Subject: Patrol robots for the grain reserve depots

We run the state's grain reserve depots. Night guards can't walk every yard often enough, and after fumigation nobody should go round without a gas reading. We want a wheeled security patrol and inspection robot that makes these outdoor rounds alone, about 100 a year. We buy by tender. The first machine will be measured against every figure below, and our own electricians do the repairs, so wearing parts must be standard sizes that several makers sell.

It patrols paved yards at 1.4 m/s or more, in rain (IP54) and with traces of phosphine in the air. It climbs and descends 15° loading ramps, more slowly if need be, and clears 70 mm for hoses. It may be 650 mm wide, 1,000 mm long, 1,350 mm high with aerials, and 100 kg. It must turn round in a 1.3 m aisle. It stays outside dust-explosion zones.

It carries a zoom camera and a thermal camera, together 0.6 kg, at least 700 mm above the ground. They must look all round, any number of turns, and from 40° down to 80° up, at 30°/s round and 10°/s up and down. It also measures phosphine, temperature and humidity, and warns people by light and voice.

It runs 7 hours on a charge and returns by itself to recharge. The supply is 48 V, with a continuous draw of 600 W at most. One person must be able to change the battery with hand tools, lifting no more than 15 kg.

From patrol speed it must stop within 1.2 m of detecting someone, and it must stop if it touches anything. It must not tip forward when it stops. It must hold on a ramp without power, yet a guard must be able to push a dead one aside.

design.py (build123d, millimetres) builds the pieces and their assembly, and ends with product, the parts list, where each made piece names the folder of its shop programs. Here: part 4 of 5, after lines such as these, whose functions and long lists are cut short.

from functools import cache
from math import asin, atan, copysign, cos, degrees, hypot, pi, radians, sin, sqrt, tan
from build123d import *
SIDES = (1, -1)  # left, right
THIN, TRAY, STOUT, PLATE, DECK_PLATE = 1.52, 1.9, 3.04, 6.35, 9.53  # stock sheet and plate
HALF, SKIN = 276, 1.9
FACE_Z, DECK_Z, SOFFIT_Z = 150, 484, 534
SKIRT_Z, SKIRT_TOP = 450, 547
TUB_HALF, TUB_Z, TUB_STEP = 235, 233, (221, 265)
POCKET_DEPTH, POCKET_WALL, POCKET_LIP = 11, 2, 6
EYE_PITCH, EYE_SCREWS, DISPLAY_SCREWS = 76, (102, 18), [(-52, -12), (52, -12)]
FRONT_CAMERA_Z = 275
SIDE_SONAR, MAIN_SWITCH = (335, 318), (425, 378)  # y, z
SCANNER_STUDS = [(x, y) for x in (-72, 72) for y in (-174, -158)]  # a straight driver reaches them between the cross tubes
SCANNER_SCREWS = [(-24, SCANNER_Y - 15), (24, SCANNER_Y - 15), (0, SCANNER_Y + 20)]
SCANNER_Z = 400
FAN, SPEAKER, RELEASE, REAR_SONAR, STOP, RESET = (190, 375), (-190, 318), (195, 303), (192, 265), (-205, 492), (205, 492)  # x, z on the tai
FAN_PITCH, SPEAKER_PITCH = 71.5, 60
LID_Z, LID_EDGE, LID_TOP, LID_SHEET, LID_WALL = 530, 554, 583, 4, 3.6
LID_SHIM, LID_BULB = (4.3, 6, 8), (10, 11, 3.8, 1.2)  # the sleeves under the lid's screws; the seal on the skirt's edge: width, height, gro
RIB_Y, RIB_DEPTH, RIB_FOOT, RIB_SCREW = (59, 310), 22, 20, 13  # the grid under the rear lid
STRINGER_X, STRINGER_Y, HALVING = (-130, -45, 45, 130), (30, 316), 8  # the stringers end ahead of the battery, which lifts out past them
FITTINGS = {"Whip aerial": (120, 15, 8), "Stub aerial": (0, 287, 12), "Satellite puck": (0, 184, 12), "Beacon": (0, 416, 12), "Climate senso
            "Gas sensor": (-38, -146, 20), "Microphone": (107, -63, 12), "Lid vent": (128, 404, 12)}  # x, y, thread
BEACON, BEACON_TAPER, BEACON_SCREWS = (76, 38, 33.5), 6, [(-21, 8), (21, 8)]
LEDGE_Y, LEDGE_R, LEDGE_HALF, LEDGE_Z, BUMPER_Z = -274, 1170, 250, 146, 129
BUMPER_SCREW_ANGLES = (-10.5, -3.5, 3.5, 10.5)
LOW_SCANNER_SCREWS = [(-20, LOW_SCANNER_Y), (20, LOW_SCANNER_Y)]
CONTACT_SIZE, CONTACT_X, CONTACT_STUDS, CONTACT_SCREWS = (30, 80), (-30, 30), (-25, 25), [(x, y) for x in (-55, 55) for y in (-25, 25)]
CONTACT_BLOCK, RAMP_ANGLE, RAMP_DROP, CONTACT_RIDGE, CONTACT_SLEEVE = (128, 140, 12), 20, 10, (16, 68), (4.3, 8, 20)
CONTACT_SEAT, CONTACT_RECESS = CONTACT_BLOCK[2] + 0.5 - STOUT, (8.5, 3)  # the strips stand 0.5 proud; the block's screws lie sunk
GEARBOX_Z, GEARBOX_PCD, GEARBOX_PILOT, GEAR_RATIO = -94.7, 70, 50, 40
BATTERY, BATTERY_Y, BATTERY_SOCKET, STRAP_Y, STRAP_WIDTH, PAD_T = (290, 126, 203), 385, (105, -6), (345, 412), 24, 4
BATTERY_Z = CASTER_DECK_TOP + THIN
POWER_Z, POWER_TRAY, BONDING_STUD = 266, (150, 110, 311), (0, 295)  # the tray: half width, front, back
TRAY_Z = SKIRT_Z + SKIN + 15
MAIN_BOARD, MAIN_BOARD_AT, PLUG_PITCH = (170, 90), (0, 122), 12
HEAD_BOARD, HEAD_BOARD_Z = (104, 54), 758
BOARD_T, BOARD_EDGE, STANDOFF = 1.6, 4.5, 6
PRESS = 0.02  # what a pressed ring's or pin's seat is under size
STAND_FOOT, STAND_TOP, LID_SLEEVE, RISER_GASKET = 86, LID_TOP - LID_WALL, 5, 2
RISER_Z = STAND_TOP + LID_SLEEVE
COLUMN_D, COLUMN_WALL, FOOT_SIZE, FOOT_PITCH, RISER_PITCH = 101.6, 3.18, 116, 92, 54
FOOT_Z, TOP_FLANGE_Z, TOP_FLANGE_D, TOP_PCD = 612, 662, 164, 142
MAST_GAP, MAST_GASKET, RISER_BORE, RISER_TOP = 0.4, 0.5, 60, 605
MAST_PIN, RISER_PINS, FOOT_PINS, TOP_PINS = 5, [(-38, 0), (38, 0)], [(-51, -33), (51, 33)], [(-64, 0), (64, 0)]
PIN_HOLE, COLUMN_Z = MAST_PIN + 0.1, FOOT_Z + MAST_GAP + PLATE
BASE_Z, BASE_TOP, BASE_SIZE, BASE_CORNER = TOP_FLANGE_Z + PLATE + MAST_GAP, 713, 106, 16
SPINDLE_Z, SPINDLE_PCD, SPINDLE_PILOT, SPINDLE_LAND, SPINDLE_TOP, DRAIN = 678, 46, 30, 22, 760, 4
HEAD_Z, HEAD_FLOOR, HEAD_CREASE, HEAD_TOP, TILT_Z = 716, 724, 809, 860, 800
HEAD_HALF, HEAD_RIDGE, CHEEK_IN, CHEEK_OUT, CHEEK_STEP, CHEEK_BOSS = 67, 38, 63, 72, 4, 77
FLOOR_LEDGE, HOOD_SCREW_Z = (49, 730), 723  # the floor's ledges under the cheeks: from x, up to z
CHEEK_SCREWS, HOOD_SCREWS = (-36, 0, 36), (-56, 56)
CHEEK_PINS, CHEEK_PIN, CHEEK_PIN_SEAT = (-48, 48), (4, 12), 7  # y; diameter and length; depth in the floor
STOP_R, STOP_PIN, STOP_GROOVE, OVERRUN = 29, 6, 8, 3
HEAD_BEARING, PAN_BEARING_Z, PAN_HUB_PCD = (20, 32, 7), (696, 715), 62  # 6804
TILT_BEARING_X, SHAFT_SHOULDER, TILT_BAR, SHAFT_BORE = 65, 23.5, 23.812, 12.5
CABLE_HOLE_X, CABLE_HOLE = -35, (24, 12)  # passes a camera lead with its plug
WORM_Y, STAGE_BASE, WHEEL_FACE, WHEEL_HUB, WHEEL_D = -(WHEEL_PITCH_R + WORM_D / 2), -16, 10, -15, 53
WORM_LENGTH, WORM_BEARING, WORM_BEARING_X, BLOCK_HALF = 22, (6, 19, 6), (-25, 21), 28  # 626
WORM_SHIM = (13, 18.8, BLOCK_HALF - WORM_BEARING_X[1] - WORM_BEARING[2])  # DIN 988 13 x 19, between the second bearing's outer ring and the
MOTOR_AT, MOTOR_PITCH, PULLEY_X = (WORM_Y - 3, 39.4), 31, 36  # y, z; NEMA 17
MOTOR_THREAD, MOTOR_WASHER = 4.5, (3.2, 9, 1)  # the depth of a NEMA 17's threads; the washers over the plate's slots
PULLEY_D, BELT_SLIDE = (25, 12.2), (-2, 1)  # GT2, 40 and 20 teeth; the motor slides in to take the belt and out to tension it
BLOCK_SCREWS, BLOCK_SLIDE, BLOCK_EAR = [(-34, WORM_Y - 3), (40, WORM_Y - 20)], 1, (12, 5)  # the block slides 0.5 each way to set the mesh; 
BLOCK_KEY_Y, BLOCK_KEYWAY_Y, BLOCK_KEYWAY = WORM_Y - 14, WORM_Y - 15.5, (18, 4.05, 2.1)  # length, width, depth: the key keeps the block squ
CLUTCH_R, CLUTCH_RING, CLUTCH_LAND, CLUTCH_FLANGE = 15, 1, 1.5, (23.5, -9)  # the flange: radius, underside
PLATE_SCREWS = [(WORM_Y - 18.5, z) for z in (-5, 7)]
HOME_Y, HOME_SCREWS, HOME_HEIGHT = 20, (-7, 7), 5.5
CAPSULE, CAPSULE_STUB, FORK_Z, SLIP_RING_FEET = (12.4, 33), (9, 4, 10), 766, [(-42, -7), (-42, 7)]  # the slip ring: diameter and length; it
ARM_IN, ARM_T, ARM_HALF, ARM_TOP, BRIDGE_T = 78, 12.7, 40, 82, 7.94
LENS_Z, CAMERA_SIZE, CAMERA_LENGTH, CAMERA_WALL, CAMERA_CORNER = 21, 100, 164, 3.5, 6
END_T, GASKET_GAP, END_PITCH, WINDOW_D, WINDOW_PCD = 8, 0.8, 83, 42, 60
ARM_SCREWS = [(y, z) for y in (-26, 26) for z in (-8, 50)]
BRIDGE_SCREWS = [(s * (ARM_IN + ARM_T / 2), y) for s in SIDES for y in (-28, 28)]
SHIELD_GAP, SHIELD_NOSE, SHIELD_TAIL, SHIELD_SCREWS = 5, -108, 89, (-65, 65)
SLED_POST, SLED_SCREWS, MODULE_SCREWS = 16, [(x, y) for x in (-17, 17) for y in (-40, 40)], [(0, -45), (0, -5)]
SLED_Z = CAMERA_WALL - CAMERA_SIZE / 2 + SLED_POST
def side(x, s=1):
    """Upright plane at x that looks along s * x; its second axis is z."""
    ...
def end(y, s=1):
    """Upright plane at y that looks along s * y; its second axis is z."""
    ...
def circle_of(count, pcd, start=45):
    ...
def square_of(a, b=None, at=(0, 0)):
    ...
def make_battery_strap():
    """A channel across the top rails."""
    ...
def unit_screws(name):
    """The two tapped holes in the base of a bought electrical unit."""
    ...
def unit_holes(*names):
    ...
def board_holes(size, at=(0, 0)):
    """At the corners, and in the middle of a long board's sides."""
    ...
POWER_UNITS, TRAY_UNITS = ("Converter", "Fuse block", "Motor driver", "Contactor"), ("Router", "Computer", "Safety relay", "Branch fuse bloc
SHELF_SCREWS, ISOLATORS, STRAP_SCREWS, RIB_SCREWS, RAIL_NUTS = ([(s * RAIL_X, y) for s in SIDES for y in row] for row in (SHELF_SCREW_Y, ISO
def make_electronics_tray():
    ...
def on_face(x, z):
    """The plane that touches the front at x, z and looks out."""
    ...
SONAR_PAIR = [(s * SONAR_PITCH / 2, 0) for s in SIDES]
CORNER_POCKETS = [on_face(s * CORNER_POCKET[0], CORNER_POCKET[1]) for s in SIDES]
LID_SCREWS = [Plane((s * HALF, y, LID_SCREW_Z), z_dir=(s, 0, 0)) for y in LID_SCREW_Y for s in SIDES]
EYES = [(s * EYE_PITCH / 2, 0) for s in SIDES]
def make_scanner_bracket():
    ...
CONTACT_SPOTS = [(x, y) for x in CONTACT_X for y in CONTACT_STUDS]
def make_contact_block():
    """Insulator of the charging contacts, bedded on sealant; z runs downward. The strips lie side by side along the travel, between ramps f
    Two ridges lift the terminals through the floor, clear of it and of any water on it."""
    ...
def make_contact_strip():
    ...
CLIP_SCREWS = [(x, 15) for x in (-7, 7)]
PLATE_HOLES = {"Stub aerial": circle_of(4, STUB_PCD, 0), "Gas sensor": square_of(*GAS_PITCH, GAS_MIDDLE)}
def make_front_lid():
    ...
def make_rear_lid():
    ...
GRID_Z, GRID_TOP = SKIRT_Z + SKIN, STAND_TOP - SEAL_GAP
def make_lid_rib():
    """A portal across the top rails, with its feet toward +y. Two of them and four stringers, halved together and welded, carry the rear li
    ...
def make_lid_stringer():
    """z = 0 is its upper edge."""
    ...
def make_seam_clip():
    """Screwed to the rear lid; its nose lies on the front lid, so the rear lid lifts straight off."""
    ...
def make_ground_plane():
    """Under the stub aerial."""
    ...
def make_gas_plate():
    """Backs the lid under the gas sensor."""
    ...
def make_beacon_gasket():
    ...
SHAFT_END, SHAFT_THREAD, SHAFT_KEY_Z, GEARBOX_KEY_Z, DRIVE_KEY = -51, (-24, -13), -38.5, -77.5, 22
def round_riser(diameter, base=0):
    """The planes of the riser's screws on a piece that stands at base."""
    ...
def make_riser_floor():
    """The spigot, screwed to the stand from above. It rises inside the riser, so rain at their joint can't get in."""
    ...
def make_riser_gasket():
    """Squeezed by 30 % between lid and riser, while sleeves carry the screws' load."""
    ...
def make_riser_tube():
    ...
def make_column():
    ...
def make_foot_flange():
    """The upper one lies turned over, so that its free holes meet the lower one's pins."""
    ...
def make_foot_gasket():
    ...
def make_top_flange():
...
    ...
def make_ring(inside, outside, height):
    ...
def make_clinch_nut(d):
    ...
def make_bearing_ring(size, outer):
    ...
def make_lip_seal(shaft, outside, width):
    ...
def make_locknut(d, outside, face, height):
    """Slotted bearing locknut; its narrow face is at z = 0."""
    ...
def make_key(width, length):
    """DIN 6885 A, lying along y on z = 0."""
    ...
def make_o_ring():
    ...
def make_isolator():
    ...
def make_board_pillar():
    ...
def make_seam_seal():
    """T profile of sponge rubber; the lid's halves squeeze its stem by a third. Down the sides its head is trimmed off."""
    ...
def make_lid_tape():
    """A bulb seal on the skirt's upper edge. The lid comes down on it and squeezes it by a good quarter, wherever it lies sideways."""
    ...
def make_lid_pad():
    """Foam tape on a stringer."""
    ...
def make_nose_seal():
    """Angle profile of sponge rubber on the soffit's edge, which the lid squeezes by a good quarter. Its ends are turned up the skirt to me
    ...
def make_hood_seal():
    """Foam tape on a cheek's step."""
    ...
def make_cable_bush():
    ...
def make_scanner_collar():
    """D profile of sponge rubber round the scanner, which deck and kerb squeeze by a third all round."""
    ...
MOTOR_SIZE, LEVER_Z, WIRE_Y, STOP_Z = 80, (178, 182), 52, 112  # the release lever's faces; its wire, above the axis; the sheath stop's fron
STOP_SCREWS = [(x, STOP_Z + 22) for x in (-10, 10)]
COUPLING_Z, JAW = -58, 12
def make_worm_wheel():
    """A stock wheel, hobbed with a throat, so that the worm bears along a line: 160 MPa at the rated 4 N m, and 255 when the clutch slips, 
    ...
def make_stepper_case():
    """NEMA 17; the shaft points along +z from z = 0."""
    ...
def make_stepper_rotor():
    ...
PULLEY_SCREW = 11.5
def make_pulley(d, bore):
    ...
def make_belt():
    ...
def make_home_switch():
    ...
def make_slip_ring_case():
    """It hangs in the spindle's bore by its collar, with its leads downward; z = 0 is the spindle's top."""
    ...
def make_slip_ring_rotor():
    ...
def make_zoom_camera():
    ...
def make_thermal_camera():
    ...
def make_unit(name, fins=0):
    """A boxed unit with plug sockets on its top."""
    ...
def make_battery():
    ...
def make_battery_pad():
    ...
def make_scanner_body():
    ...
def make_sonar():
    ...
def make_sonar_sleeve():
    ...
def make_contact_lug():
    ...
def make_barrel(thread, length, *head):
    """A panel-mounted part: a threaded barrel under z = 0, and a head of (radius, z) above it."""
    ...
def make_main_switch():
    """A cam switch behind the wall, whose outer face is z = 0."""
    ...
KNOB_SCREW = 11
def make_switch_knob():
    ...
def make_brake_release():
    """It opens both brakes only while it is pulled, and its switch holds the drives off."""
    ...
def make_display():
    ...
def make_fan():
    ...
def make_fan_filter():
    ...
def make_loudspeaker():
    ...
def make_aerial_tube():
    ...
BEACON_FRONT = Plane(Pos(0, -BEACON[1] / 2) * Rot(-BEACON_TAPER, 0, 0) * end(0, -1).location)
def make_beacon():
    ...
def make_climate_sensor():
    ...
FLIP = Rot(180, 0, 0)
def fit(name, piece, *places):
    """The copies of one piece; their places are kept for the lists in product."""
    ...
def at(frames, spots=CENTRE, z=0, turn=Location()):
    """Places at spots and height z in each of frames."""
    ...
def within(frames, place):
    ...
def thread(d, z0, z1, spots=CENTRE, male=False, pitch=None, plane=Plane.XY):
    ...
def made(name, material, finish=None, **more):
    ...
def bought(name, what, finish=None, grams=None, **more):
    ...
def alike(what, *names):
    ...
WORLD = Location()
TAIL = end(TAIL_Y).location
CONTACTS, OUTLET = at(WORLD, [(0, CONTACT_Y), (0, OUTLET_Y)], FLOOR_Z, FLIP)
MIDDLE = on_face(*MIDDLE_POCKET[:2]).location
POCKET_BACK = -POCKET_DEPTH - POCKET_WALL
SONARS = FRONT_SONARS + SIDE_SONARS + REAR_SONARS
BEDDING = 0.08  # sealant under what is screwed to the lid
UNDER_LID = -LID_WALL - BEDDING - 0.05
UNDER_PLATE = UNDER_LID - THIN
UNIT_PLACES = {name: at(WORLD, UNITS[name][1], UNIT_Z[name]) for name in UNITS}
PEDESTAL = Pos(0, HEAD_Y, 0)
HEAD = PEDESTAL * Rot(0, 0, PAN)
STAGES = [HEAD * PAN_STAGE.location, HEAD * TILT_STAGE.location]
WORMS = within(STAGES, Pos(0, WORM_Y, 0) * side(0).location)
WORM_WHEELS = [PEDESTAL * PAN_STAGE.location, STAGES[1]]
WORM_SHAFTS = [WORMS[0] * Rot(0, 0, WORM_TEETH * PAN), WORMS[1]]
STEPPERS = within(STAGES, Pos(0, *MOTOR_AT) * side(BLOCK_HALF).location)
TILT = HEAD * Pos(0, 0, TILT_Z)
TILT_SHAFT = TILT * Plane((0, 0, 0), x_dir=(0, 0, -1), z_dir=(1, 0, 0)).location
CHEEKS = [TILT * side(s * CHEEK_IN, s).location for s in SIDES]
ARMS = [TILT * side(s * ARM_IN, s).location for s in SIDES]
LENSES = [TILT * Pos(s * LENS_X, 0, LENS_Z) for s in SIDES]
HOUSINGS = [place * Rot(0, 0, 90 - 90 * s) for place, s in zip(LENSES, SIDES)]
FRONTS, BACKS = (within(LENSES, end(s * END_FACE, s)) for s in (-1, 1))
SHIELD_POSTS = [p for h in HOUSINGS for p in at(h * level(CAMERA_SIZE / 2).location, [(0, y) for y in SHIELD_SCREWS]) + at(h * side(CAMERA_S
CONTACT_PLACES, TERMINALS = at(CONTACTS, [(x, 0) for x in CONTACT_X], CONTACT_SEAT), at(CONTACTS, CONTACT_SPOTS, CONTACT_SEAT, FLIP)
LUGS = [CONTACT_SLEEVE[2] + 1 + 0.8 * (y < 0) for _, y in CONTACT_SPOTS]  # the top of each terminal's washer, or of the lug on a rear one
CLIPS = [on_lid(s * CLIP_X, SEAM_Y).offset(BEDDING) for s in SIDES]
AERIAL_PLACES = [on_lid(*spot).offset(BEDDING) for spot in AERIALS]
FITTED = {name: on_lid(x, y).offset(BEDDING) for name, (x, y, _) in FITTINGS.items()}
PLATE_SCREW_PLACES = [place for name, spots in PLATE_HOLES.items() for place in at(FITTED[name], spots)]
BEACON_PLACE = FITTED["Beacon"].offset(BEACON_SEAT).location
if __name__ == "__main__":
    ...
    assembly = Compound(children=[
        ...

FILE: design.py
        *fit("Receiver nut", make_nut(8, 13, 4), *at(CORNER_POCKETS, EYES, POCKET_BACK, FLIP)),  # Receiver nut
        *fit("Display", make_display(), *at(MIDDLE, z=-POCKET_DEPTH)),  # Display
        *fit("Display screw", make_button_screw(3, 10), *at(MIDDLE, DISPLAY_SCREWS, 1.5 - POCKET_DEPTH)),  # Display screw
        *fit("Display nut", make_stop_nut(3), *at(MIDDLE, DISPLAY_SCREWS, POCKET_BACK, FLIP)),  # Display nut
        *fit("Pocket nut", make_stop_nut(3), *at(CORNER_POCKETS, square_of(*EYE_SCREWS), POCKET_BACK, FLIP)),  # Pocket nut
        *fit("Front camera", make_barrel(22, 26, (13, 0), (13, 1.5), (10, 2.5)), on_face(0, FRONT_CAMERA_Z)),  # Front camera
        *fit("Front camera nut", make_nut(22, 27, 4), *at(on_face(0, FRONT_CAMERA_Z), z=-SKIN - 0.12, turn=FLIP)),  # Front camera nut
        *fit("Sonar sleeve", make_sonar_sleeve(), *at(SONARS, SONAR_PAIR)),  # Sonar sleeve
        *fit("Sonar", make_sonar(), *SONARS),  # Sonar
        *fit("Scanner stud", make_ring(0, 4, 10), *at(WORLD, SCANNER_STUDS, DECK_Z, FLIP)),  # Scanner stud
        *fit("Scanner bracket", make_scanner_bracket(), Pos(0, 0, SCANNER_Z)),  # Scanner bracket
        *fit("Scanner nut", make_stop_nut(4), *at(WORLD, SCANNER_STUDS, DECK_Z - SKIN - TRAY, FLIP)),  # Scanner nut
        *fit("Laser scanner", make_scanner_body(), Pos(0, 0, SCANNER_Z)),  # Laser scanner
        *fit("Scanner collar", make_scanner_collar(), Pos(0, 0, DECK_Z)),  # Scanner collar
        *fit("Scanner screw", make_cap_screw(5, 10), *at(WORLD, SCANNER_SCREWS, SCANNER_Z - TRAY, FLIP)),  # Scanner screw
        *fit("Main switch", make_main_switch(), *at(side(TUB_HALF), [MAIN_SWITCH])),  # Main switch
        *fit("Main switch nut", make_nut(16, 21, 4), *at(side(TUB_HALF), [MAIN_SWITCH])),  # Main switch nut
        *fit("Switch knob", make_switch_knob(), *at(side(TUB_HALF), [MAIN_SWITCH])),  # Switch knob
        *fit("Knob set screw", make_set_screw(3, 4), *at(side(TUB_HALF), [MAIN_SWITCH], KNOB_SCREW, side(6).location)),  # Knob set screw
        *fit("Stop button", make_barrel(22, 40, (14, 0), (14, 6), (10, 7), (10, 12), (20, 14), (20, 20), (13, 25)), *at(TAIL, [STOP])),  # Stop button
        *fit("Reset button", make_barrel(22, 30, (14, 0), (14, 5), (10, 6), (10, 8)), *at(TAIL, [RESET])),  # Reset button
        *fit("Stop button nut", make_nut(22, 27, 4), *at(TAIL, [STOP, RESET], -SKIN, FLIP)),  # Stop button nut
        *fit("Brake release", make_brake_release(), *at(TAIL, [RELEASE])),  # Brake release
        *fit("Release nut", make_nut(16, 21, 4), *at(TAIL, [RELEASE], -SKIN, FLIP)),  # Release nut
        *fit("Floor nut", make_clinch_nut(4), *at(CONTACTS, CONTACT_SCREWS, -TRAY, FLIP)),  # Floor nut
        *fit("Contact block", make_contact_block(), CONTACTS),  # Contact block
        *fit("Contact block screw", make_button_screw(4, 16), *at(CONTACTS, CONTACT_SCREWS, CONTACT_BLOCK[2] - CONTACT_RECESS[1])),  # Contact block screw
        *fit("Contact strip", make_contact_strip(), *CONTACT_PLACES),  # Contact strip
        *fit("Contact screw", make_sunk_screw(4, 35), *at(CONTACTS, CONTACT_SPOTS, CONTACT_SEAT + STOUT)),  # Contact screw
        *fit("Contact sleeve", make_ring(*CONTACT_SLEEVE), *TERMINALS),  # Contact sleeve
        *fit("Contact washer", make_ring(4.3, 12, 1), *at(TERMINALS, z=CONTACT_SLEEVE[2])),  # Contact washer
        *fit("Contact lug", make_contact_lug(), *at(TERMINALS[::2], z=CONTACT_SLEEVE[2] + 1)),  # Contact lug
        *fit("Conical washer", make_ring(4.3, 9, 1), *[place * Pos(0, 0, z) for place, z in zip(TERMINALS, LUGS)]),  # Conical washer
        *fit("Contact nut", make_stop_nut(4), *[place * Pos(0, 0, z + 1) for place, z in zip(TERMINALS, LUGS)]),  # Contact nut
        *fit("Fan", make_fan(), *at(TAIL, [FAN], -SKIN, FLIP)),  # Fan
        *fit("Fan filter", make_fan_filter(), *at(TAIL, [FAN]), OUTLET),  # Fan filter
        *fit("Fan screw", make_button_screw(4, 40), *at(TAIL, square_of(FAN_PITCH, at=FAN), 7)),  # Fan screw
        *fit("Fan nut", make_stop_nut(4), *at(TAIL, square_of(FAN_PITCH, at=FAN), -SKIN - 25, FLIP)),  # Fan nut
        *fit("Outlet screw", make_button_screw(4, 16), *at(OUTLET, square_of(FAN_PITCH), 7)),  # Outlet screw
        *fit("Outlet nut", make_stop_nut(4), *at(OUTLET, square_of(FAN_PITCH), -TRAY, FLIP)),  # Outlet nut
        *fit("Loudspeaker", make_loudspeaker(), *at(TAIL, [SPEAKER], -SKIN, FLIP)),  # Loudspeaker
        *fit("Speaker screw", make_button_screw(4, 16), *at(TAIL, square_of(SPEAKER_PITCH, at=SPEAKER))),  # Speaker screw
        *fit("Speaker nut", make_stop_nut(4), *at(TAIL, square_of(SPEAKER_PITCH, at=SPEAKER), -SKIN - 6, FLIP)),  # Speaker nut
        *fit("Battery", make_battery(), Pos(0, BATTERY_Y, BATTERY_Z)),  # Battery
        *fit("Battery pad", make_battery_pad(), *at(WORLD, [(0, y) for y in STRAP_Y], BATTERY_Z + BATTERY[2])),  # Battery pad
        *fit("Battery strap", make_battery_strap(), *at(WORLD, [(0, y) for y in STRAP_Y], SKIRT_Z + SKIN)),  # Battery strap
        *fit("Strap screw", make_button_screw(5, 12), *at(WORLD, STRAP_SCREWS, SKIRT_Z + SKIN + TRAY)),  # Strap screw
        *fit("Motor driver", make_unit("Motor driver", 6), *UNIT_PLACES["Motor driver"]),  # Motor driver
        *fit("Contactor", make_unit("Contactor"), *UNIT_PLACES["Contactor"]),  # Contactor
        *fit("Fuse block", make_unit("Fuse block"), *UNIT_PLACES["Fuse block"]),  # Fuse block
        *fit("Converter", make_unit("Converter", 6), *UNIT_PLACES["Converter"]),  # Converter
        *fit("Safety relay", make_unit("Safety relay"), *UNIT_PLACES["Safety relay"]),  # Safety relay
        *fit("Branch fuse block", make_unit("Branch fuse block"), *UNIT_PLACES["Branch fuse block"]),  # Branch fuse block
        *fit("Computer", make_unit("Computer", 12), *UNIT_PLACES["Computer"]),  # Computer
        *fit("Router", make_unit("Router"), *UNIT_PLACES["Router"]),  # Router
        *fit("Network switch", make_unit("Network switch"), *UNIT_PLACES["Network switch"]),  # Network switch
        *fit("Inertial unit", make_unit("Inertial unit"), *UNIT_PLACES["Inertial unit"]),  # Inertial unit
        *fit("Buffer module", make_unit("Buffer module"), *UNIT_PLACES["Buffer module"]),  # Buffer module
        *fit("Tray unit screw", make_button_screw(4, 8), *at(WORLD, unit_holes(*POWER_UNITS), POWER_Z, FLIP), *at(WORLD, unit_holes(*TRAY_UNITS), TRAY_Z, FLIP)),  # Tray unit screw
        *fit("Isolator", make_isolator(), *at(WORLD, ISOLATORS, SKIRT_Z + SKIN)),  # Isolator
        *fit("Electronics tray", make_electronics_tray(), Pos(0, 0, TRAY_Z)),  # Electronics tray
        *fit("Tray screw", make_button_screw(5, 8), *at(WORLD, ISOLATORS, TRAY_Z + TRAY)),  # Tray screw
        *fit("Tray nut", make_clinch_nut(3), *at(WORLD, board_holes(MAIN_BOARD, MAIN_BOARD_AT), TRAY_Z, FLIP)),  # Tray nut
        *fit("Board pillar", make_board_pillar(), *at(WORLD, board_holes(MAIN_BOARD, MAIN_BOARD_AT), TRAY_Z + TRAY), *at(CHEEKS[1], HEAD_BOARD_HOLES, 0, FLIP)),  # Board pillar
        *fit("Controller board", make_controller_board(), Pos(*MAIN_BOARD_AT, TRAY_Z + TRAY + STANDOFF)),  # Controller board
        *fit("Board screw", make_cap_screw(3, 6), *at(WORLD, board_holes(MAIN_BOARD, MAIN_BOARD_AT), TRAY_Z + TRAY + STANDOFF + BOARD_T), *at(CHEEKS[1], HEAD_BOARD_HOLES, -STANDOFF - BOARD_T, FLIP)),  # Board screw
        *fit("Lid rib", make_lid_rib(), Pos(0, RIB_Y[0], GRID_Z) * Rot(0, 0, 180), Pos(0, RIB_Y[1], GRID_Z)),  # Lid rib
        *fit("Lid stringer", make_lid_stringer(), *[Pos(x, 0, GRID_TOP) for x in STRINGER_X]),  # Lid stringer
        *fit("Lid pad", make_lid_pad(), *[Pos(x, 0, GRID_TOP) for x in STRINGER_X]),  # Lid pad
        *fit("Rib screw", make_button_screw(5, 16), *at(WORLD, RIB_SCREWS, GRID_Z + STOUT)),  # Rib screw
        *fit("Lid tape", make_lid_tape(), WORLD),  # Lid tape
        *fit("Nose seal", make_nose_seal(), Pos(0, 0, SOFFIT_Z)),  # Nose seal
        *fit("Lid shim", make_ring(*LID_SHIM), *LID_SCREWS),  # Lid shim
        *fit("Front lid", make_front_lid(), WORLD),  # Front lid
        *fit("Rear lid", make_rear_lid(), WORLD),  # Rear lid
        *fit("Lid washer", make_ring(4.3, 12, 1), *at(LID_SCREWS, z=LID_SHIM[2])),  # Lid washer
        *fit("Lid screw", make_button_screw(4, 16), *at(LID_SCREWS, z=LID_SHIM[2] + 1)),  # Lid screw
        *fit("Seam seal", make_seam_seal(), WORLD),  # Seam seal
        *fit("Seam clip", make_seam_clip(), *CLIPS),  # Seam clip
        *fit("Clip screw", make_button_screw(3, 16), *at(CLIPS, CLIP_SCREWS, 7)),  # Clip screw
        *fit("Clip nut", make_stop_nut(3), *at(CLIPS, CLIP_SCREWS, UNDER_LID, FLIP)),  # Clip nut
        *fit("Aerial mount", make_barrel(16, 14, (17, 0), (17, 4), (9, 6), (9, 64), (10.5, 66), (10.5, 100)), *AERIAL_PLACES),  # Aerial mount
        *fit("Aerial tube", make_aerial_tube(), *AERIAL_PLACES),  # Aerial tube
        *fit("Aerial nut", make_nut(16, 21, 4), *at(AERIAL_PLACES, z=UNDER_LID, turn=FLIP)),  # Aerial nut
        *fit("Whip aerial", make_barrel(8, 12, (14, 0), (14, 4), (5, 9), (3.5, 20), (2.5, 100)), FITTED["Whip aerial"]),  # Whip aerial
        *fit("Whip nut", make_nut(8, 13, 4), *at(FITTED["Whip aerial"], z=UNDER_LID, turn=FLIP)),  # Whip nut
        *fit("Stub aerial", make_barrel(12, 14, (18, 0), (18, 3), (8, 4), (8, 36), (5.5, 38), (5.5, 86)), FITTED["Stub aerial"]),  # Stub aerial
        *fit("Satellite puck", make_barrel(12, 14, (25, 0), (25, 7), (21, 13), (12, 15)), FITTED["Satellite puck"]),  # Satellite puck
        *fit("Beacon gasket", make_beacon_gasket(), FITTED["Beacon"]),  # Beacon gasket
        *fit("Beacon", make_beacon(), BEACON_PLACE),  # Beacon
        *fit("Beacon screw", make_button_screw(4, 6), *at(BEACON_PLACE * BEACON_FRONT.location, BEACON_SCREWS)),  # Beacon screw
        *fit("Climate sensor", make_climate_sensor(), FITTED["Climate sensor"]),  # Climate sensor
        *fit("Microphone", make_barrel(12, 16, (10, 0), (10, 1.5), (7, 2.5)), FITTED["Microphone"]),  # Microphone
        *fit("Lid vent", make_barrel(12, 10, (15, 0), (15, 2), (12, 4)), FITTED["Lid vent"]),  # Lid vent
        *fit("Ground plane", make_ground_plane(), *at(FITTED["Stub aerial"], z=UNDER_PLATE)),  # Ground plane
        *fit("Gas plate", make_gas_plate(), *at(FITTED["Gas sensor"], z=UNDER_PLATE - 0.1)),  # Gas plate
        *fit("Plate screw", make_button_screw(3, 12), *at(PLATE_SCREW_PLACES, z=BEDDING / 2)),  # Plate screw
        *fit("Plate nut", make_stop_nut(3), *at(PLATE_SCREW_PLACES[:4], z=UNDER_PLATE, turn=FLIP), *at(PLATE_SCREW_PLACES[4:], z=UNDER_PLATE - 0.1, turn=FLIP)),  # Plate nut
        *fit("Fitting nut", make_nut(12, 18, 6), *[at(FITTED[name], z=UNDER_PLATE if name in PLATE_HOLES else UNDER_LID, turn=FLIP)[0] for name in FITTINGS if FITTINGS[name][2] == 12]),  # Fitting nut
        *fit("Gas sensor", make_barrel(20, 22, (15, 0), (15, 1.5), (12, 2.5)), FITTED["Gas sensor"]),  # Gas sensor
        *fit("Gas sensor nut", make_nut(20, 24, 4), *at(FITTED["Gas sensor"], z=UNDER_PLATE - 0.1, turn=FLIP)),  # Gas sensor nut
        *fit("Lid sleeve", make_ring(6.4, 12, LID_SLEEVE), *at(PEDESTAL, square_of(RISER_PITCH), STAND_TOP)),  # Lid sleeve
        *fit("Riser gasket", make_riser_gasket(), *at(PEDESTAL, z=LID_TOP)),  # Riser gasket
        *fit("Riser floor", make_riser_floor(), *at(PEDESTAL, z=RISER_Z)),  # Riser floor
        *fit("Riser tube", make_riser_tube(), *at(PEDESTAL, z=RISER_Z + PLATE)),  # Riser tube
        *fit("Foot flange", make_foot_flange(), *at(PEDESTAL, z=FOOT_Z - PLATE), *at(PEDESTAL, z=COLUMN_Z, turn=FLIP)),  # Foot flange
        *fit("Foot gasket", make_foot_gasket(), *at(PEDESTAL, z=FOOT_Z - (MAST_GASKET - MAST_GAP) / 2)),  # Foot gasket
        *fit("Top gasket", make_top_gasket(), *at(PEDESTAL, z=BASE_Z - (MAST_GASKET + MAST_GAP) / 2)),  # Top gasket
        *fit("Mast nut", make_clinch_nut(6), *at(PEDESTAL, square_of(RISER_PITCH), STAND_TOP - STOUT, FLIP), *at(PEDESTAL, circle_of(4, TOP_PCD), TOP_FLANGE_Z, FLIP)),  # Mast nut
        *fit("Mast pin", make_ring(0, MAST_PIN, 12), *at(PEDESTAL, RISER_PINS, STAND_TOP - STOUT), *at(PEDESTAL, FOOT_PINS, FOOT_Z - PLATE), *at(PEDESTAL, TOP_PINS, TOP_FLANGE_Z), *at(PEDESTAL, RISER_PINS[1:], RISER_TOP - 6)),  # Mast pin
        *fit("Riser screw", make_cap_screw(6, 35), *at(PEDESTAL, square_of(RISER_PITCH), RISER_TOP)),  # Riser screw
        *fit("Riser tube screw", make_button_screw(5, 12), *[PEDESTAL * plane.location for plane in round_riser(COLUMN_D)]),  # Riser tube screw
        *fit("Column", make_column(), *at(PEDESTAL, z=COLUMN_Z)),  # Column
        *fit("Top flange", make_top_flange(), *at(PEDESTAL, z=TOP_FLANGE_Z)),  # Top flange
        *fit("Foot bolt", make_cap_screw(8, 25), *at(PEDESTAL, square_of(FOOT_PITCH), COLUMN_Z)),  # Foot bolt
        *fit("Foot nut", make_stop_nut(8), *at(PEDESTAL, square_of(FOOT_PITCH), FOOT_Z - PLATE, FLIP)),  # Foot nut
        *fit("Pan base", make_pan_base(), *at(PEDESTAL, z=BASE_Z)),  # Pan base
        *fit("Head bolt", make_button_screw(6, 20), *at(PEDESTAL, circle_of(4, TOP_PCD), BASE_Z + 6)),  # Head bolt
        *fit("Spindle", make_spindle(), *at(PEDESTAL, z=SPINDLE_Z)),  # Spindle
        *fit("Spindle screw", make_cap_screw(5, 16), *at(PEDESTAL, circle_of(4, SPINDLE_PCD), BASE_Z, FLIP)),  # Spindle screw
        *fit("Pan hub", make_pan_hub(), *at(HEAD, z=HEAD_Z)),  # Pan hub
        *fit("Pan seal", make_lip_seal(SPINDLE_LAND, 30, 4), *at(HEAD, z=PAN_BEARING_Z[0] - 0.5, turn=FLIP)),  # Pan seal
        *fit("Head bearing outer ring", make_bearing_ring(HEAD_BEARING, True), *[HEAD * Pos(0, 0, z) for z in PAN_BEARING_Z], *at(CHEEKS, z=TILT_BEARING_X - CHEEK_IN)),  # Head bearing outer ring
        *fit("Head bearing inner ring", make_bearing_ring(HEAD_BEARING, False), *[HEAD * Pos(0, 0, z) for z in PAN_BEARING_Z], *at(CHEEKS, z=TILT_BEARING_X - CHEEK_IN)),  # Head bearing inner ring
        *fit("Pan inner spacer", make_pan_inner_spacer(), *at(HEAD, z=PAN_BEARING_Z[0] + HEAD_BEARING[2])),  # Pan inner spacer
        *fit("Pan outer spacer", make_pan_outer_spacer(), *at(HEAD, z=PAN_BEARING_Z[0] + HEAD_BEARING[2])),  # Pan outer spacer
        *fit("Head floor", make_head_floor(), *at(HEAD, z=HEAD_Z)),  # Head floor
        *fit("Pan hub screw", make_cap_screw(4, 12), *at(HEAD, circle_of(4, PAN_HUB_PCD), HEAD_Z - 6, FLIP)),  # Pan hub screw
        *fit("Pan locknut", make_locknut(20, 29, 26, 6), *at(PEDESTAL, z=PAN_NUT_Z)),  # Pan locknut
        *fit("Wheel spacer", make_wheel_spacer(), *at(STAGES, z=WHEEL_HUB - 3)),  # Wheel spacer
        *fit("Wheel key", make_key(4, 14), *within(WORM_WHEELS, Pos(0, 0, STAGE_KEY_Z) * side(7.8).location)),  # Wheel key
        *fit("Clutch hub", make_clutch_hub(), *WORM_WHEELS),  # Clutch hub
        *fit("Tolerance ring", make_ring(2 * (CLUTCH_R - PRESS), 2 * (CLUTCH_R + CLUTCH_RING + PRESS), 6), *at(WORM_WHEELS, z=-3)),  # Tolerance ring
        *fit("Worm wheel", make_worm_wheel(), *WORM_WHEELS),  # Worm wheel
        *fit("Home magnet", make_ring(0, 4, 2), *at(WORM_WHEELS, [(0, HOME_Y)], CLUTCH_FLANGE[1])),  # Home magnet
        *fit("Home switch", make_home_switch(), *at(STAGES, [(0, HOME_Y)], STAGE_BASE)),  # Home switch
        *fit("Home switch screw", make_button_screw(3, 6), *at(STAGES, [(x, HOME_Y + 6) for x in HOME_SCREWS], STAGE_BASE + 3)),  # Home switch screw
        *fit("Worm block", make_worm_block(), *STAGES),  # Worm block
        *fit("Block key", make_key(4, 14), *at(STAGES, [(0, BLOCK_KEY_Y)], STAGE_BASE - 2)),  # Block key
        *fit("Block washer", make_ring(4.3, 9, 0.8), *at(STAGES, BLOCK_SCREWS, STAGE_BASE + BLOCK_EAR[1])),  # Block washer
        *fit("Block screw", make_button_screw(4, 12), *at(STAGES, BLOCK_SCREWS, STAGE_BASE + BLOCK_EAR[1] + 0.8)),  # Block screw
        *fit("Worm", make_worm(), *WORM_SHAFTS),  # Worm
        *fit("Worm bearing outer ring", make_bearing_ring(WORM_BEARING, True), *[w * Pos(0, 0, x) for w in WORMS for x in WORM_BEARING_X]),  # Worm bearing outer ring
        *fit("Worm bearing inner ring", make_bearing_ring(WORM_BEARING, False), *[w * Pos(0, 0, x) for w in WORMS for x in WORM_BEARING_X]),  # Worm bearing inner ring
        *fit("Worm shim", make_ring(*WORM_SHIM), *at(WORMS, z=BLOCK_HALF - WORM_SHIM[2])),  # Worm shim
        *fit("Motor plate", make_motor_plate(), *within(STAGES, side(BLOCK_HALF))),  # Motor plate
        *fit("Motor plate screw", make_cap_screw(4, 10), *at(within(STAGES, side(BLOCK_HALF)), PLATE_SCREWS, STOUT)),  # Motor plate screw
        *fit("Stepper case", make_stepper_case(), *STEPPERS),  # Stepper case
        *fit("Stepper rotor", make_stepper_rotor(), *STEPPERS),  # Stepper rotor
        *fit("Stepper washer", make_ring(*MOTOR_WASHER), *at(STEPPERS, square_of(MOTOR_PITCH), STOUT)),  # Stepper washer
        *fit("Stepper screw", make_cap_screw(3, 8), *at(STEPPERS, square_of(MOTOR_PITCH), STOUT + MOTOR_WASHER[2])),  # Stepper screw
        *fit("Worm pulley", make_pulley(PULLEY_D[0], 6), *at(WORM_SHAFTS, z=PULLEY_X)),  # Worm pulley
        *fit("Motor pulley", make_pulley(PULLEY_D[1], 5), *at(STEPPERS, z=PULLEY_X - BLOCK_HALF)),  # Motor pulley
        *fit("Worm set screw", make_set_screw(3, 5), *within(WORM_SHAFTS, Pos(0, 0, PULLEY_X + PULLEY_SCREW) * side(7.5).location)),  # Worm set screw
        *fit("Motor set screw", make_set_screw(3, 5), *within(STEPPERS, Pos(0, 0, PULLEY_X - BLOCK_HALF + PULLEY_SCREW) * side(7).location)),  # Motor set screw
        *fit("Belt", make_belt(), *at(WORMS, z=PULLEY_X)),  # Belt
        *fit("Slip ring bracket", make_slip_ring_bracket(), *at(HEAD, z=HEAD_FLOOR)),  # Slip ring bracket
        *fit("Bracket screw", make_button_screw(3, 8), *at(HEAD, SLIP_RING_FEET, HEAD_FLOOR + THIN)),  # Bracket screw
        *fit("Slip ring case", make_slip_ring_case(), *at(PEDESTAL, z=SPINDLE_TOP)),  # Slip ring case
        *fit("Slip ring rotor", make_slip_ring_rotor(), *at(HEAD, z=SPINDLE_TOP)),  # Slip ring rotor
        *fit("Slip ring set screw", make_set_screw(3, 4), PEDESTAL * Pos(0, 0, SLIP_RING_GRIP) * side(CAPSULE[0] / 2 + 4).location),  # Slip ring set screw
        *fit("Left cheek", make_left_cheek(), CHEEKS[0]),  # Left cheek
        *fit("Right cheek", make_right_cheek(), CHEEKS[1]),  # Right cheek
        *fit("Cheek pin", make_ring(0, *CHEEK_PIN), *at(CHEEKS, CHEEK_PIN_HOLES, -CHEEK_PIN_SEAT)),  # Cheek pin
        *fit("Cheek screw", make_sunk_screw(4, 16), *at(CHEEKS, CHEEK_HOLES, CHEEK_T)),  # Cheek screw
        *fit("Tilt seal", make_lip_seal(20, 28, 4), *at(CHEEKS, z=CHEEK_BOSS - CHEEK_IN - 4.9)),  # Tilt seal
        *fit("Hood seal", make_hood_seal(), *CHEEKS),  # Hood seal
        *fit("Head board", make_head_board(), *at(CHEEKS[1], [(0, HEAD_BOARD_Z - TILT_Z)], -STANDOFF, Rot(0, 180, 0))),  # Head board
        *fit("Tilt shaft", make_tilt_shaft(), TILT_SHAFT),  # Tilt shaft
        *fit("Cable bush", make_cable_bush(), TILT_SHAFT * Pos(0, 0, CABLE_HOLE_X) * side(7).location),  # Cable bush
        *fit("Head hood", make_head_hood(), TILT),  # Head hood
        *fit("Hood screw", make_button_screw(3, 8), *at([HEAD * end(s * HEAD_HALF, s).location for s in SIDES], [(x, HOOD_SCREW_Z) for x in HOOD_SCREWS])),  # Hood screw
        *fit("Arm key", make_key(4, 10), *[TILT_SHAFT * Pos(0, 0, s * ARM_KEY_X) * side(7.8).location for s in SIDES]),  # Arm key
        *fit("Arm", make_arm(), *ARMS),  # Arm
        *fit("Arm set screw", make_set_screw(5, 12), *at(within(ARMS, end(-23.8, -1)), [(0, ARM_T / 2)])),  # Arm set screw
        *fit("Stop pin", make_ring(0, STOP_PIN, 20), *at(ARMS[1], [(0, STOP_R)], CHEEK_OUT - ARM_IN - 3)),  # Stop pin
        *fit("Arm screw", make_sunk_screw(5, 20), *at(ARMS, ARM_SCREWS, 0, FLIP)),  # Arm screw
        *fit("Bridge", make_bridge(), *at(TILT, z=ARM_TOP)),  # Bridge
        *fit("Bridge screw", make_sunk_screw(5, 16), *at(TILT, BRIDGE_SCREWS, ARM_TOP + BRIDGE_T)),  # Bridge screw
        *fit("Camera housing", make_camera_housing(), *HOUSINGS),  # Camera housing
        *fit("Housing bush", make_ring(10.4, 13, 14), *[h * Pos(0, 0, -LENS_Z) * side(6 - CAMERA_SIZE / 2, -1).location for h in HOUSINGS]),  # Housing bush
        *fit("End gasket", make_end_gasket(), *at([p for pair in zip(FRONTS, BACKS) for p in pair], z=-0.9)),  # End gasket
        *fit("Window plate", make_window_plate(), *FRONTS),  # Window plate
        *fit("Back plate", make_back_plate(), *BACKS),  # Back plate
        *fit("End screw", make_cap_screw(3, 12), *at([p for pair in zip(FRONTS, BACKS) for p in pair], square_of(END_PITCH), END_T - 3.3)),  # End screw
        *fit("Window seal", make_o_ring(), *at(FRONTS, z=3.6)),  # Window seal
        *fit("Glass window", make_ring(0, WINDOW_D + 8, 3), FRONTS[0]),  # Glass window
        *fit("Germanium window", make_ring(0, WINDOW_D + 8, 3), FRONTS[1]),  # Germanium window
        *fit("Window ring", make_window_ring(), *at(FRONTS, z=-TRAY)),  # Window ring
        *fit("Window screw", make_button_screw(3, 6), *at(FRONTS, circle_of(3, WINDOW_PCD, -90), -TRAY, FLIP)),  # Window screw
        *fit("Camera sled", make_camera_sled(), *LENSES),  # Camera sled
        *fit("Sled post", make_ring(3, 4.2, SLED_POST), *at(LENSES, SLED_SCREWS, SLED_Z, FLIP)),  # Sled post
        *fit("Sled screw", make_button_screw(3, 10), *at(LENSES, SLED_SCREWS, -CAMERA_SIZE / 2, FLIP)),  # Sled screw
        *fit("Zoom camera", make_zoom_camera(), LENSES[0]),  # Zoom camera
        *fit("Thermal camera", make_thermal_camera(), LENSES[1]),  # Thermal camera

        *fit("Module screw", make_cap_screw(3, 6), *at(LENSES, MODULE_SCREWS, SLED_Z - TRAY, FLIP)),  # Module screw
        *fit("Shield spacer", make_ring(3.2, 7, SHIELD_GAP), *SHIELD_POSTS),  # Shield spacer
        *fit("Left shield", make_left_shield(), LENSES[0]),  # Left shield
        *fit("Right shield", make_right_shield(), LENSES[1]),  # Right shield
        *fit("Shield screw", make_button_screw(3, 10), *at(SHIELD_POSTS, z=SHIELD_GAP + THIN)),  # Shield screw
    ])

    WHITE, BLACK, DARK_SCREW = "#e4e7e2 paint", "black paint", "black zinc flake"
    STEEL, SHEET_STEEL, ALU, SHEET_ALU = "mild steel S235", "steel DC01", "aluminium 6061-T6", "aluminium 5052-H32"
    FRAME = ["Post", "Sill", "Top rail", "Rear post", "Cross tube", "Drive plate", "Caster deck", "Battery tray", "Rear plate", "Scanner screen", "Bumper lug"]
    SHELL = ["Front panel", "Scanner deck", "Scanner kerb", "Bulkhead", "Soffit", "Skirt", "Shelf", "Left wall", "Right wall", "Tail panel", "Nose roof", "Well step"]
    GEARMOTOR = "brushless motor 48 V 250 W 3000 rpm with right-angle planetary gearbox 40:1, spring holding brake 1 N m 24 V with release lever, accessory threads and 1024-line encoder"
    CASTER, STEPPER = "swivel castor 200 x 50, plate 105 x 80 holes", "stepper motor NEMA 17, 24 V 1.5 A 0.4 N m, with encoder"
    SLIP_RING, AERIAL, COUPLING = "capsule slip ring 12.4 x 33 for 100 Mbit Ethernet, 18 ways 1.5 A, with three GH plugs below and a PH plug above", "glass-fibre aerial 2.4 GHz on a sprung bulkhead mount", "jaw coupling 55 x 62, bore 20 with keyway, 60 N m"
    barrel = lambda d, length, pitch=1: dict(threads=thread(d, 0, -length, male=True, pitch=pitch))
    panel_nut = lambda name, d, finish="zinc steel": bought(name, f"panel nut M{d} x 1", finish, 6, threads=thread(d, 0, 4, pitch=1))
    boxed = lambda name, what, finish, grams: bought(name, what, finish, grams, threads=thread(4, 0, 8, unit_screws(name)))

    pieces = {
        **{k: v for name in FRAME for k, v in made(name, STEEL, BLACK).items()},
        **{k: v for name in SHELL for k, v in made(name, SHEET_ALU, WHITE).items()},
        **{k: v for name in ("Floor", "Power tray", "Electronics tray", "Scanner bracket", "Slip ring bracket", "Motor plate", "Camera sled", "Ground plane", "Gas plate", "Lid rib", "Lid stringer")
           for k, v in made(name, SHEET_ALU, "aluminium").items()},
        **{k: v for name in ("Coupling bell", "Pan hub", "Head floor", "Worm block") for k, v in made(name, ALU, "aluminium").items()},
        **{k: v for name in ("Riser floor", "Riser tube", "Foot flange", "Column", "Top flange", "Pan base", "Left cheek", "Right cheek", "Arm", "Bridge", "Window plate", "Back plate")
           for k, v in made(name, ALU, WHITE).items()},
        **{k: v for name in ("Head hood", "Left shield", "Right shield", "Receiver plate") for k, v in made(name, SHEET_ALU, WHITE).items()},
        **{k: v for name in ("Axle outer spacer", "Axle inner spacer", "Pan inner spacer", "Pan outer spacer", "Wheel spacer", "Clutch hub") for k, v in made(name, "stainless steel 303").items()},
        **{k: v for name in ("Corner pocket", "Middle pocket", "Seam clip") for k, v in made(name, "PA12", WHITE).items()},
        **made("Front lid", "ASA", "#eceef0 plastic"), **made("Rear lid", "ASA", "#eceef0 plastic"),
        **made("Bumper ledge", STEEL, WHITE), **made("Bumper face", STEEL, WHITE),
        **made("Head stand", STEEL, "zinc steel"), **made("Battery strap", SHEET_STEEL, "zinc steel"), **made("Bearing cap", STEEL, "zinc steel"), **made("Sheath stop", STEEL, "zinc steel"),
        **made("Axle housing", ALU, "black anodised aluminium"), **made("Wheel shaft", "steel C45", "zinc steel", threads=thread(25, *SHAFT_THREAD, male=True, pitch=1.5)),
        **made("Rim disc", "aluminium A356", "aluminium", inside=BLACK), **made("Rim barrel", "aluminium A356", BLACK), **made("Hub cap", ALU, "chrome"),
        **made("Contact block", "acetal (POM)", "black plastic"), **made("Contact strip", "brass C260", "nickel"),
        **made("Spindle", "stainless steel 303", threads=thread(20, PAN_NUT_Z - SPINDLE_Z - 1, PAN_NUT_Z - SPINDLE_Z + 7, male=True, pitch=1)), **made("Tilt shaft", "stainless steel 303"),
        **made("Worm", "alloy steel 42CrMo4", "blackened steel"), **made("Camera housing", "aluminium 6063-T6", WHITE),
        **made("End gasket", "rubber EPDM", "light grey rubber"), **made("Window ring", SHEET_ALU, "black anodised aluminium"), **made("Battery pad", "foam", "black rubber"),
        **made("Riser gasket", "foam", "light grey rubber"), **made("Floor seal", "foam", "black rubber"),
        **made("Foot gasket", "rubber EPDM", "light grey rubber"), **made("Top gasket", "rubber EPDM", "light grey rubber"), **made("Beacon gasket", "rubber EPDM", "black rubber"),
        **made("Controller board", "FR4", "green"), **made("Head board", "FR4", "green"),

        **bought("Gearbox case", GEARMOTOR, "aluminium", 2200, threads=thread(6, GEARBOX_Z, GEARBOX_Z - 12, circle_of(4, GEARBOX_PCD))),
        **bought("Gearbox output", GEARMOTOR, "steel", 600), **bought("Gearbox input", GEARMOTOR, "steel", 80),
        **bought("Drive stator", GEARMOTOR, BLACK, 1300, threads=[t for s in SIDES for t in thread(4, 0, -7, STOP_SCREWS, plane=side(s * MOTOR_SIZE / 2, s))]),
        **bought("Drive rotor", GEARMOTOR, "steel", 450), **bought("Drive brake", GEARMOTOR, "zinc steel", 500), **bought("Drive encoder", GEARMOTOR, "black plastic", 60),
        **bought("Cable adjuster", "Bowden cable adjuster M6 x 24", "brass", 6, threads=thread(6, 0, -24, male=True)), **bought("Cable nipple", "crimp nipple 6 x 6 for a 1.5 wire", "brass", 1),
        **bought("Worm wheel", "throated worm wheel, module 1, 50 teeth, right hand, for a 16 mm worm, bored to order", "bronze", 100, material="phosphor bronze"),
        **bought("Coupling hub", COUPLING, "aluminium", 150, threads=thread(5, 12.6, 27, [(0, SHAFT_KEY_Z - COUPLING_Z)], plane=end(0))),
        **bought("Coupling spider", COUPLING, "red plastic", 20, material="TPU"),
        **bought("Tyre", "treaded pneumatic tyre 3.50-8, 400 x 86, with tube, 1.5 bar", "#1c1c1e rubber", 1900, material="rubber NR"),
        **bought("Tyre valve", "valve stem of the inner tube", "black rubber", 8, material="rubber EPDM"),
        **bought("Caster plate", CASTER, "zinc steel", 550), **bought("Caster fork", CASTER, "zinc steel", 650),
        **bought("Caster hub", CASTER, "#e2601c plastic", 300), **bought("Caster tyre", CASTER, "#1c1c1e rubber", 600, material="rubber NR"),
        **bought("Axle seal", "radial shaft seal 32 x 47 x 7 with dust lip", "black rubber", 12, material="rubber NBR"),
        **bought("Wear sleeve", "ground wear sleeve for a 32 shaft, 11 long", "stainless steel", 2.5, material="stainless steel 304"),
        **bought("Pan seal", "radial shaft seal 22 x 30 x 4", "black rubber", 2, material="rubber NBR"),
        **bought("Tilt seal", "radial shaft seal 20 x 28 x 4", "black rubber", 2, material="rubber NBR"),
        **bought("Axle locknut", "bearing locknut KM5, M25 x 1.5, self-locking", "steel", 25, threads=thread(25, 0, 7, pitch=1.5)),
        **bought("Pan locknut", "bearing locknut M20 x 1, self-locking", "steel", 15, threads=thread(20, 0, 6, pitch=1)),
        **bought("Drive key", "parallel key DIN 6885 A 6 x 6 x 22", "steel", 5), **bought("Wheel key", "parallel key DIN 6885 A 4 x 4 x 14", "steel", 2),
        **bought("Arm key", "parallel key DIN 6885 A 4 x 4 x 10", "steel", 1), **bought("Block key", "parallel key DIN 6885 A 4 x 4 x 14", "steel", 2),
        **bought("Tolerance ring", "tolerance ring 30 x 32 x 6, slips at 10 N m", "stainless steel", 2),
        **bought("Seal shim", "spacer washer 6.4 x 12 x 2", "white plastic", 0.2, material="PA6"), **bought("Shell washer", "wide washer 5.3 x 20 x 1.5", "stainless steel", 3.5),
        **bought("Wall sleeve", "spacer sleeve 5.3 x 8 x 7", "stainless steel", 1.5), **bought("Wall seal", "pre-compressed sealing tape for joints of 3 to 7, 2 thick off the roll", "black rubber", 14, material="foam"),
        **bought("Deck seal", "pre-compressed sealing tape for joints of 3 to 7, 2 thick off the roll, 9 wide", "black rubber", 6, material="foam"), **bought("Nose tape", "self-adhesive foam tape 12 x 3", "black rubber", 2, material="foam"),
        **bought("Nose seal", "self-adhesive angle seal of EPDM sponge, 13.5 x 7.4", "light grey rubber", 16, material="foam"),
        **bought("Small rivet nut", "rivet nut M5, flush head, knurled", "zinc steel", 2, threads=thread(5, 0, -12)),
        **bought("Large rivet nut", "rivet nut M6, flush head, knurled", "zinc steel", 3, threads=thread(6, 0, -12)),
        **bought("Isolator", "rubber bobbin mount 20 x 15, M5 male-female", "black rubber", 12, threads=thread(5, 0, -10, male=True) + thread(5, 15, 7)),
        **bought("Board pillar", "hexagon standoff M3 x 6, male-female", "brass", 1, threads=thread(3, 0, -4, male=True) + thread(3, STANDOFF, 1)),
        **bought("Lid sleeve", "spacer sleeve 6.4 x 12 x 5", "aluminium", 1), **bought("Shield spacer", "spacer sleeve 3.2 x 7 x 5", "aluminium", 0.5),
        **bought("Safety edge", "pressure-sensitive safety edge 500 mm on its rail, 24 V", "#34363b rubber", 650,
                 threads=[t for a in BUMPER_SCREW_ANGLES for t in thread(5, 0, -12, plane=Plane(Rot(0, 0, a) * end(-LEDGE_R).location))]),
        **bought("Seam seal", "self-adhesive T seal of EPDM sponge, 12 wide", "black rubber", 20, material="foam"),
        **bought("Hood seal", "self-adhesive foam tape 3 x 3", "light grey rubber", 1, material="foam"), **bought("Scanner collar", "self-adhesive D seal of EPDM sponge, 10 x 6", "black rubber", 5, material="foam"),
        **bought("Lid shim", "spacer sleeve 4.3 x 6 x 8", "stainless steel", 0.8), **bought("Lid pad", "self-adhesive foam tape 3 x 3", "light grey rubber", 1, material="foam"),
        **bought("Feed-through", "panel feed-through for keyed M8 plugs, M12 x 1, with its seal, IP67", "nickel", 12, **barrel(12, 14)), **bought("Feed-through nut", "panel nut M12 x 1", "nickel", 2.5, threads=thread(12, 0, 4, pitch=1)),
        # A terminal is clamped metal to metal: strip, sleeve, washer, lug. The sleeve is 0.1 longer than the acetal round it, which carries none of the screw's load.
        **bought("Contact sleeve", "brass spacer sleeve 4.3 x 8 x 20", "nickel", 6, material="brass C360"), **bought("Contact washer", "brass washer DIN 9021, 4.3 x 12 x 1", "nickel", 0.8, material="brass C260"),
        **bought("Contact lug", "tinned ring lug M4 for 2.5 mm2", "nickel", 1.5, material="copper"),
        **bought("Conical washer", "conical washer DIN 6796 M4", "stainless steel", 0.4),
        **bought("Grommet", "split grommet 2.4 x 12", "black rubber", 0.5, material="rubber EPDM"), **bought("Cable bush", "oval cable bush 24 x 12", "black rubber", 0.3, material="rubber EPDM"),
        **bought("Ledge grommet", "split grommet 2.9 x 12", "black rubber", 0.8, material="rubber EPDM"),
        **bought("Housing bush", "rubber sleeve 10.4 x 13 x 14", "black rubber", 1, material="rubber EPDM"),  # seals the camera housing to the tilt shaft's bore
        **bought("Lid washer", "wide washer DIN 9021, 4.3 x 12 x 1", "stainless steel", 0.8), **bought("Lid tape", "self-adhesive edge seal of EPDM sponge, D profile 10 x 11", "light grey rubber", 50, material="foam"),
        **bought("Sonar sleeve", "grommet 15.5 x 18", "white rubber", 1, material="silicone"), **bought("Sonar", "ultrasonic ranger, twin transducers, RS-485, 5 V 15 mA", "#f2f2f2 plastic", 20),
        **bought("Infrared receiver", "infrared docking receiver M8 with a socket at its back, open collector, 5 V 5 mA", "black plastic", 6, **barrel(8, 10)),
        **bought("Display", "LED status display 114 x 17, RS-485, 5 V 1 W", "#14262c plastic", 25),
        **bought("Front camera", "bullet camera M22, 12 V 2 W", "black plastic", 40, **barrel(22, 26)), **panel_nut("Front camera nut", 22),
        **bought("Laser scanner", "outdoor safety laser scanner 270 degrees with three switched field sets, 24 V 8 W", "black plastic", 1000, threads=thread(5, 0, 9, SCANNER_SCREWS)),
        **bought("Low scanner", "laser scanner 10 m with three switched field sets and two M8 leads, IP67, 24 V 3.6 W", "black plastic", 130, threads=thread(3, 0, 7, [(x, 0) for x, _ in LOW_SCANNER_SCREWS])),
        **bought("Main switch", "rotary battery switch 60 V 50 A", "black plastic", 90, threads=thread(16, 6, -SKIN, male=True, pitch=1)), **panel_nut("Main switch nut", 16, finish="black plastic"),
        **bought("Switch knob", "knob with a brass bush, for a 6 mm flatted shaft", "black plastic", 8, threads=thread(3, 3, 6, [(0, KNOB_SCREW)], plane=side(0))),
        **bought("Stop button", "emergency stop switch 22 mm, two break contacts", "red plastic", 60, **barrel(22, 40)), **panel_nut("Stop button nut", 22),
        **bought("Reset button", "push button 22 mm, one make contact", "#2452a0 plastic", 30, **barrel(22, 30)),
        **bought("Brake release", "sprung T handle without a lock, for two Bowden cables, with interlock switch", "yellow plastic", 110, **barrel(16, 45)), **panel_nut("Release nut", 16),
        **bought("Fan", "fan 80 x 25, 24 V 2 W", "black plastic", 80),
        **bought("Fan filter", "fan filter 80 with louvre", "light grey plastic", 25),
        **bought("Loudspeaker", "waterproof loudspeaker 8 ohm 5 W", "black plastic", 120),
        **bought("Battery", "lithium battery pack 48 V 30 Ah with fuse, protection board, thermistor and carrying handle", "#2452a0 plastic", 11000),
        **boxed("Motor driver", "brushless motor driver 48 V 20 A, CAN, with 24 V logic supply, braking resistor, brake output, safe stop that closes the brake at its end, and safely limited speeds", BLACK, 320), **boxed("Contactor", "DC contactor 48 V 50 A, coil 24 V", "dark grey plastic", 220),
        **boxed("Fuse block", "fuse block 58 V: main fuse 40 A, four branches, minus bar, charge diode", "black plastic", 180),
        **boxed("Branch fuse block", "fuse block 32 V: two inputs, eight fused outputs", "black plastic", 110),
        **boxed("Converter", "DC-DC converter 48 V in, 100 W, set to 24 or 12 V", "aluminium", 240),
        **boxed("Safety relay", "configurable safety relay 24 V, two channels, with opto inputs and prompt and delayed outputs", "yellow plastic", 260),
        **boxed("Buffer module", "capacitor buffer module 24 V 3 A, 150 J, with an input diode and a supply-lost contact", "dark grey plastic", 400),
        **boxed("Computer", "fanless computer 12 V 30 W with audio amplifier", "dark grey paint", 1200), **boxed("Router", "radio router 12 V 6 W with satellite receiver", BLACK, 220),
        **boxed("Network switch", "Ethernet switch, six M8 ports, 12 V 2 W", "dark grey paint", 180), **boxed("Inertial unit", "inertial sensor, I2C, 3.3 V 0.3 W", "#e07a20 plastic", 40),
        **bought("Aerial mount", AERIAL, "chrome", 90, **barrel(16, 14)), **bought("Aerial tube", AERIAL, "#7c828c plastic", 130), **panel_nut("Aerial nut", 16),
        **bought("Whip aerial", "whip aerial, mobile radio", "black plastic", 20, **barrel(8, 12)),
        **bought("Stub aerial", "stub aerial, Wi-Fi 5 GHz", "#dfe2e6 plastic", 25, **barrel(12, 14, 1.5)),
        **bought("Satellite puck", "satellite aerial puck", "#2a2d33 plastic", 50, **barrel(12, 14, 1.5)),
        **bought("Beacon", "LED warning beacon 24 V 3 W", "#ff6a10 plastic", 70, threads=thread(12, 0, -16, male=True, pitch=1.5) + thread(4, 0, -8, BEACON_SCREWS, plane=BEACON_FRONT)),
        **bought("Climate sensor", "temperature and humidity sensor, RS-485, 5 V", "#eceee6 plastic", 50, **barrel(12, 14, 1.5)),
        **bought("Microphone", "waterproof microphone 5 V", "#a8adb5 plastic", 10, **barrel(12, 16, 1.5)),
        **bought("Lid vent", "membrane vent plug M12", "#45474a plastic", 5, **barrel(12, 10, 1.5)),
        **bought("Gas sensor", "electrochemical phosphine sensor, RS-485, 5 V, sintered cap", "#a9aba6 plastic", 30, **barrel(20, 22)), **panel_nut("Gas sensor nut", 20),
        **bought("Stepper case", STEPPER, BLACK, 240, threads=thread(3, 0, -MOTOR_THREAD, square_of(MOTOR_PITCH))), **bought("Stepper rotor", STEPPER, "steel", 70),
        **bought("Worm pulley", "timing pulley GT2, 40 teeth, bore 6", "aluminium", 15, threads=thread(3, 3, 7.5, [(0, PULLEY_SCREW)], plane=side(0))),
        **bought("Motor pulley", "timing pulley GT2, 20 teeth, bore 5", "aluminium", 6, threads=thread(3, 2.5, 7.5, [(0, PULLEY_SCREW)], plane=side(0))),
        **bought("Worm shim", "shim rings DIN 988 13 x 19, a pack of about 1", "steel", 1),  # picked to stand 0 to 0.05 proud of the block, so that the motor plate leaves the worm no end float
        **bought("Stepper washer", "thick washer DIN 7349, 3.2 x 9 x 1", "zinc steel", 0.4),
        **bought("Belt", "timing belt GT2 140 x 6", "black rubber", 2, material="rubber CR"),
        **bought("Home switch", "Hall switch 3 to 24 V", "black plastic", 3),
        **bought("Slip ring case", SLIP_RING, "black anodised aluminium", 10), **bought("Slip ring rotor", SLIP_RING, "brass", 6),
        **bought("Glass window", "coated glass window 50 x 3", "#0c0d10 plastic", 15, material="glass"),
        **bought("Germanium window", "hard-coated germanium window 50 x 3", "#0c0d10 plastic", 31, material="glass"),
        **bought("Zoom camera", "zoom block camera 12 V 5 W", BLACK, 280, threads=thread(3, SLED_Z, SLED_Z + 6, MODULE_SCREWS)),
        **bought("Thermal camera", "thermal camera core with lens, 12 V 2 W", BLACK, 190, threads=thread(3, SLED_Z, SLED_Z + 6, MODULE_SCREWS)),

        # Screws in tapped holes, rivet nuts and clinch nuts, set screws, and nuts without an insert take a thread locker, which also seals the through holes of camera housings, left cheek and caster deck.
        **alike("BEARING 6205", "Axle bearing outer ring", "Axle bearing inner ring"), **alike("BEARING 6804", "Head bearing outer ring", "Head bearing inner ring"),
        **alike("BEARING 626", "Worm bearing outer ring", "Worm bearing inner ring"),
        **alike("ISO4762 M8x25", "Axle bolt"), **alike("ISO4762 M8x20", "Wheel bolt"), **alike("ISO4762 M8x12", "Caster bolt"), **bought("Foot bolt", "ISO4762 M8x25", DARK_SCREW),
        **alike("ISO4762 M6x35", "Riser screw"), **alike("ISO4762 M6x16", "Gearbox screw", "Bumper bolt", "Stand screw", "Power tray screw"),
        **alike("ISO4762 M5x16", "Spindle screw"), **alike("ISO4762 M5x12", "Safety edge screw"), **alike("ISO4762 M5x10", "Scanner screw"),
        **alike("ISO4762 M4x12", "Rim screw", "Pan hub screw"), **alike("ISO4762 M4x10", "Motor plate screw"), **bought("End screw", "ISO4762 M3x12", DARK_SCREW),
        **alike("ISO4762 M3x8", "Stepper screw", "Low scanner screw"), **alike("ISO4762 M3x6", "Board screw", "Module screw"),
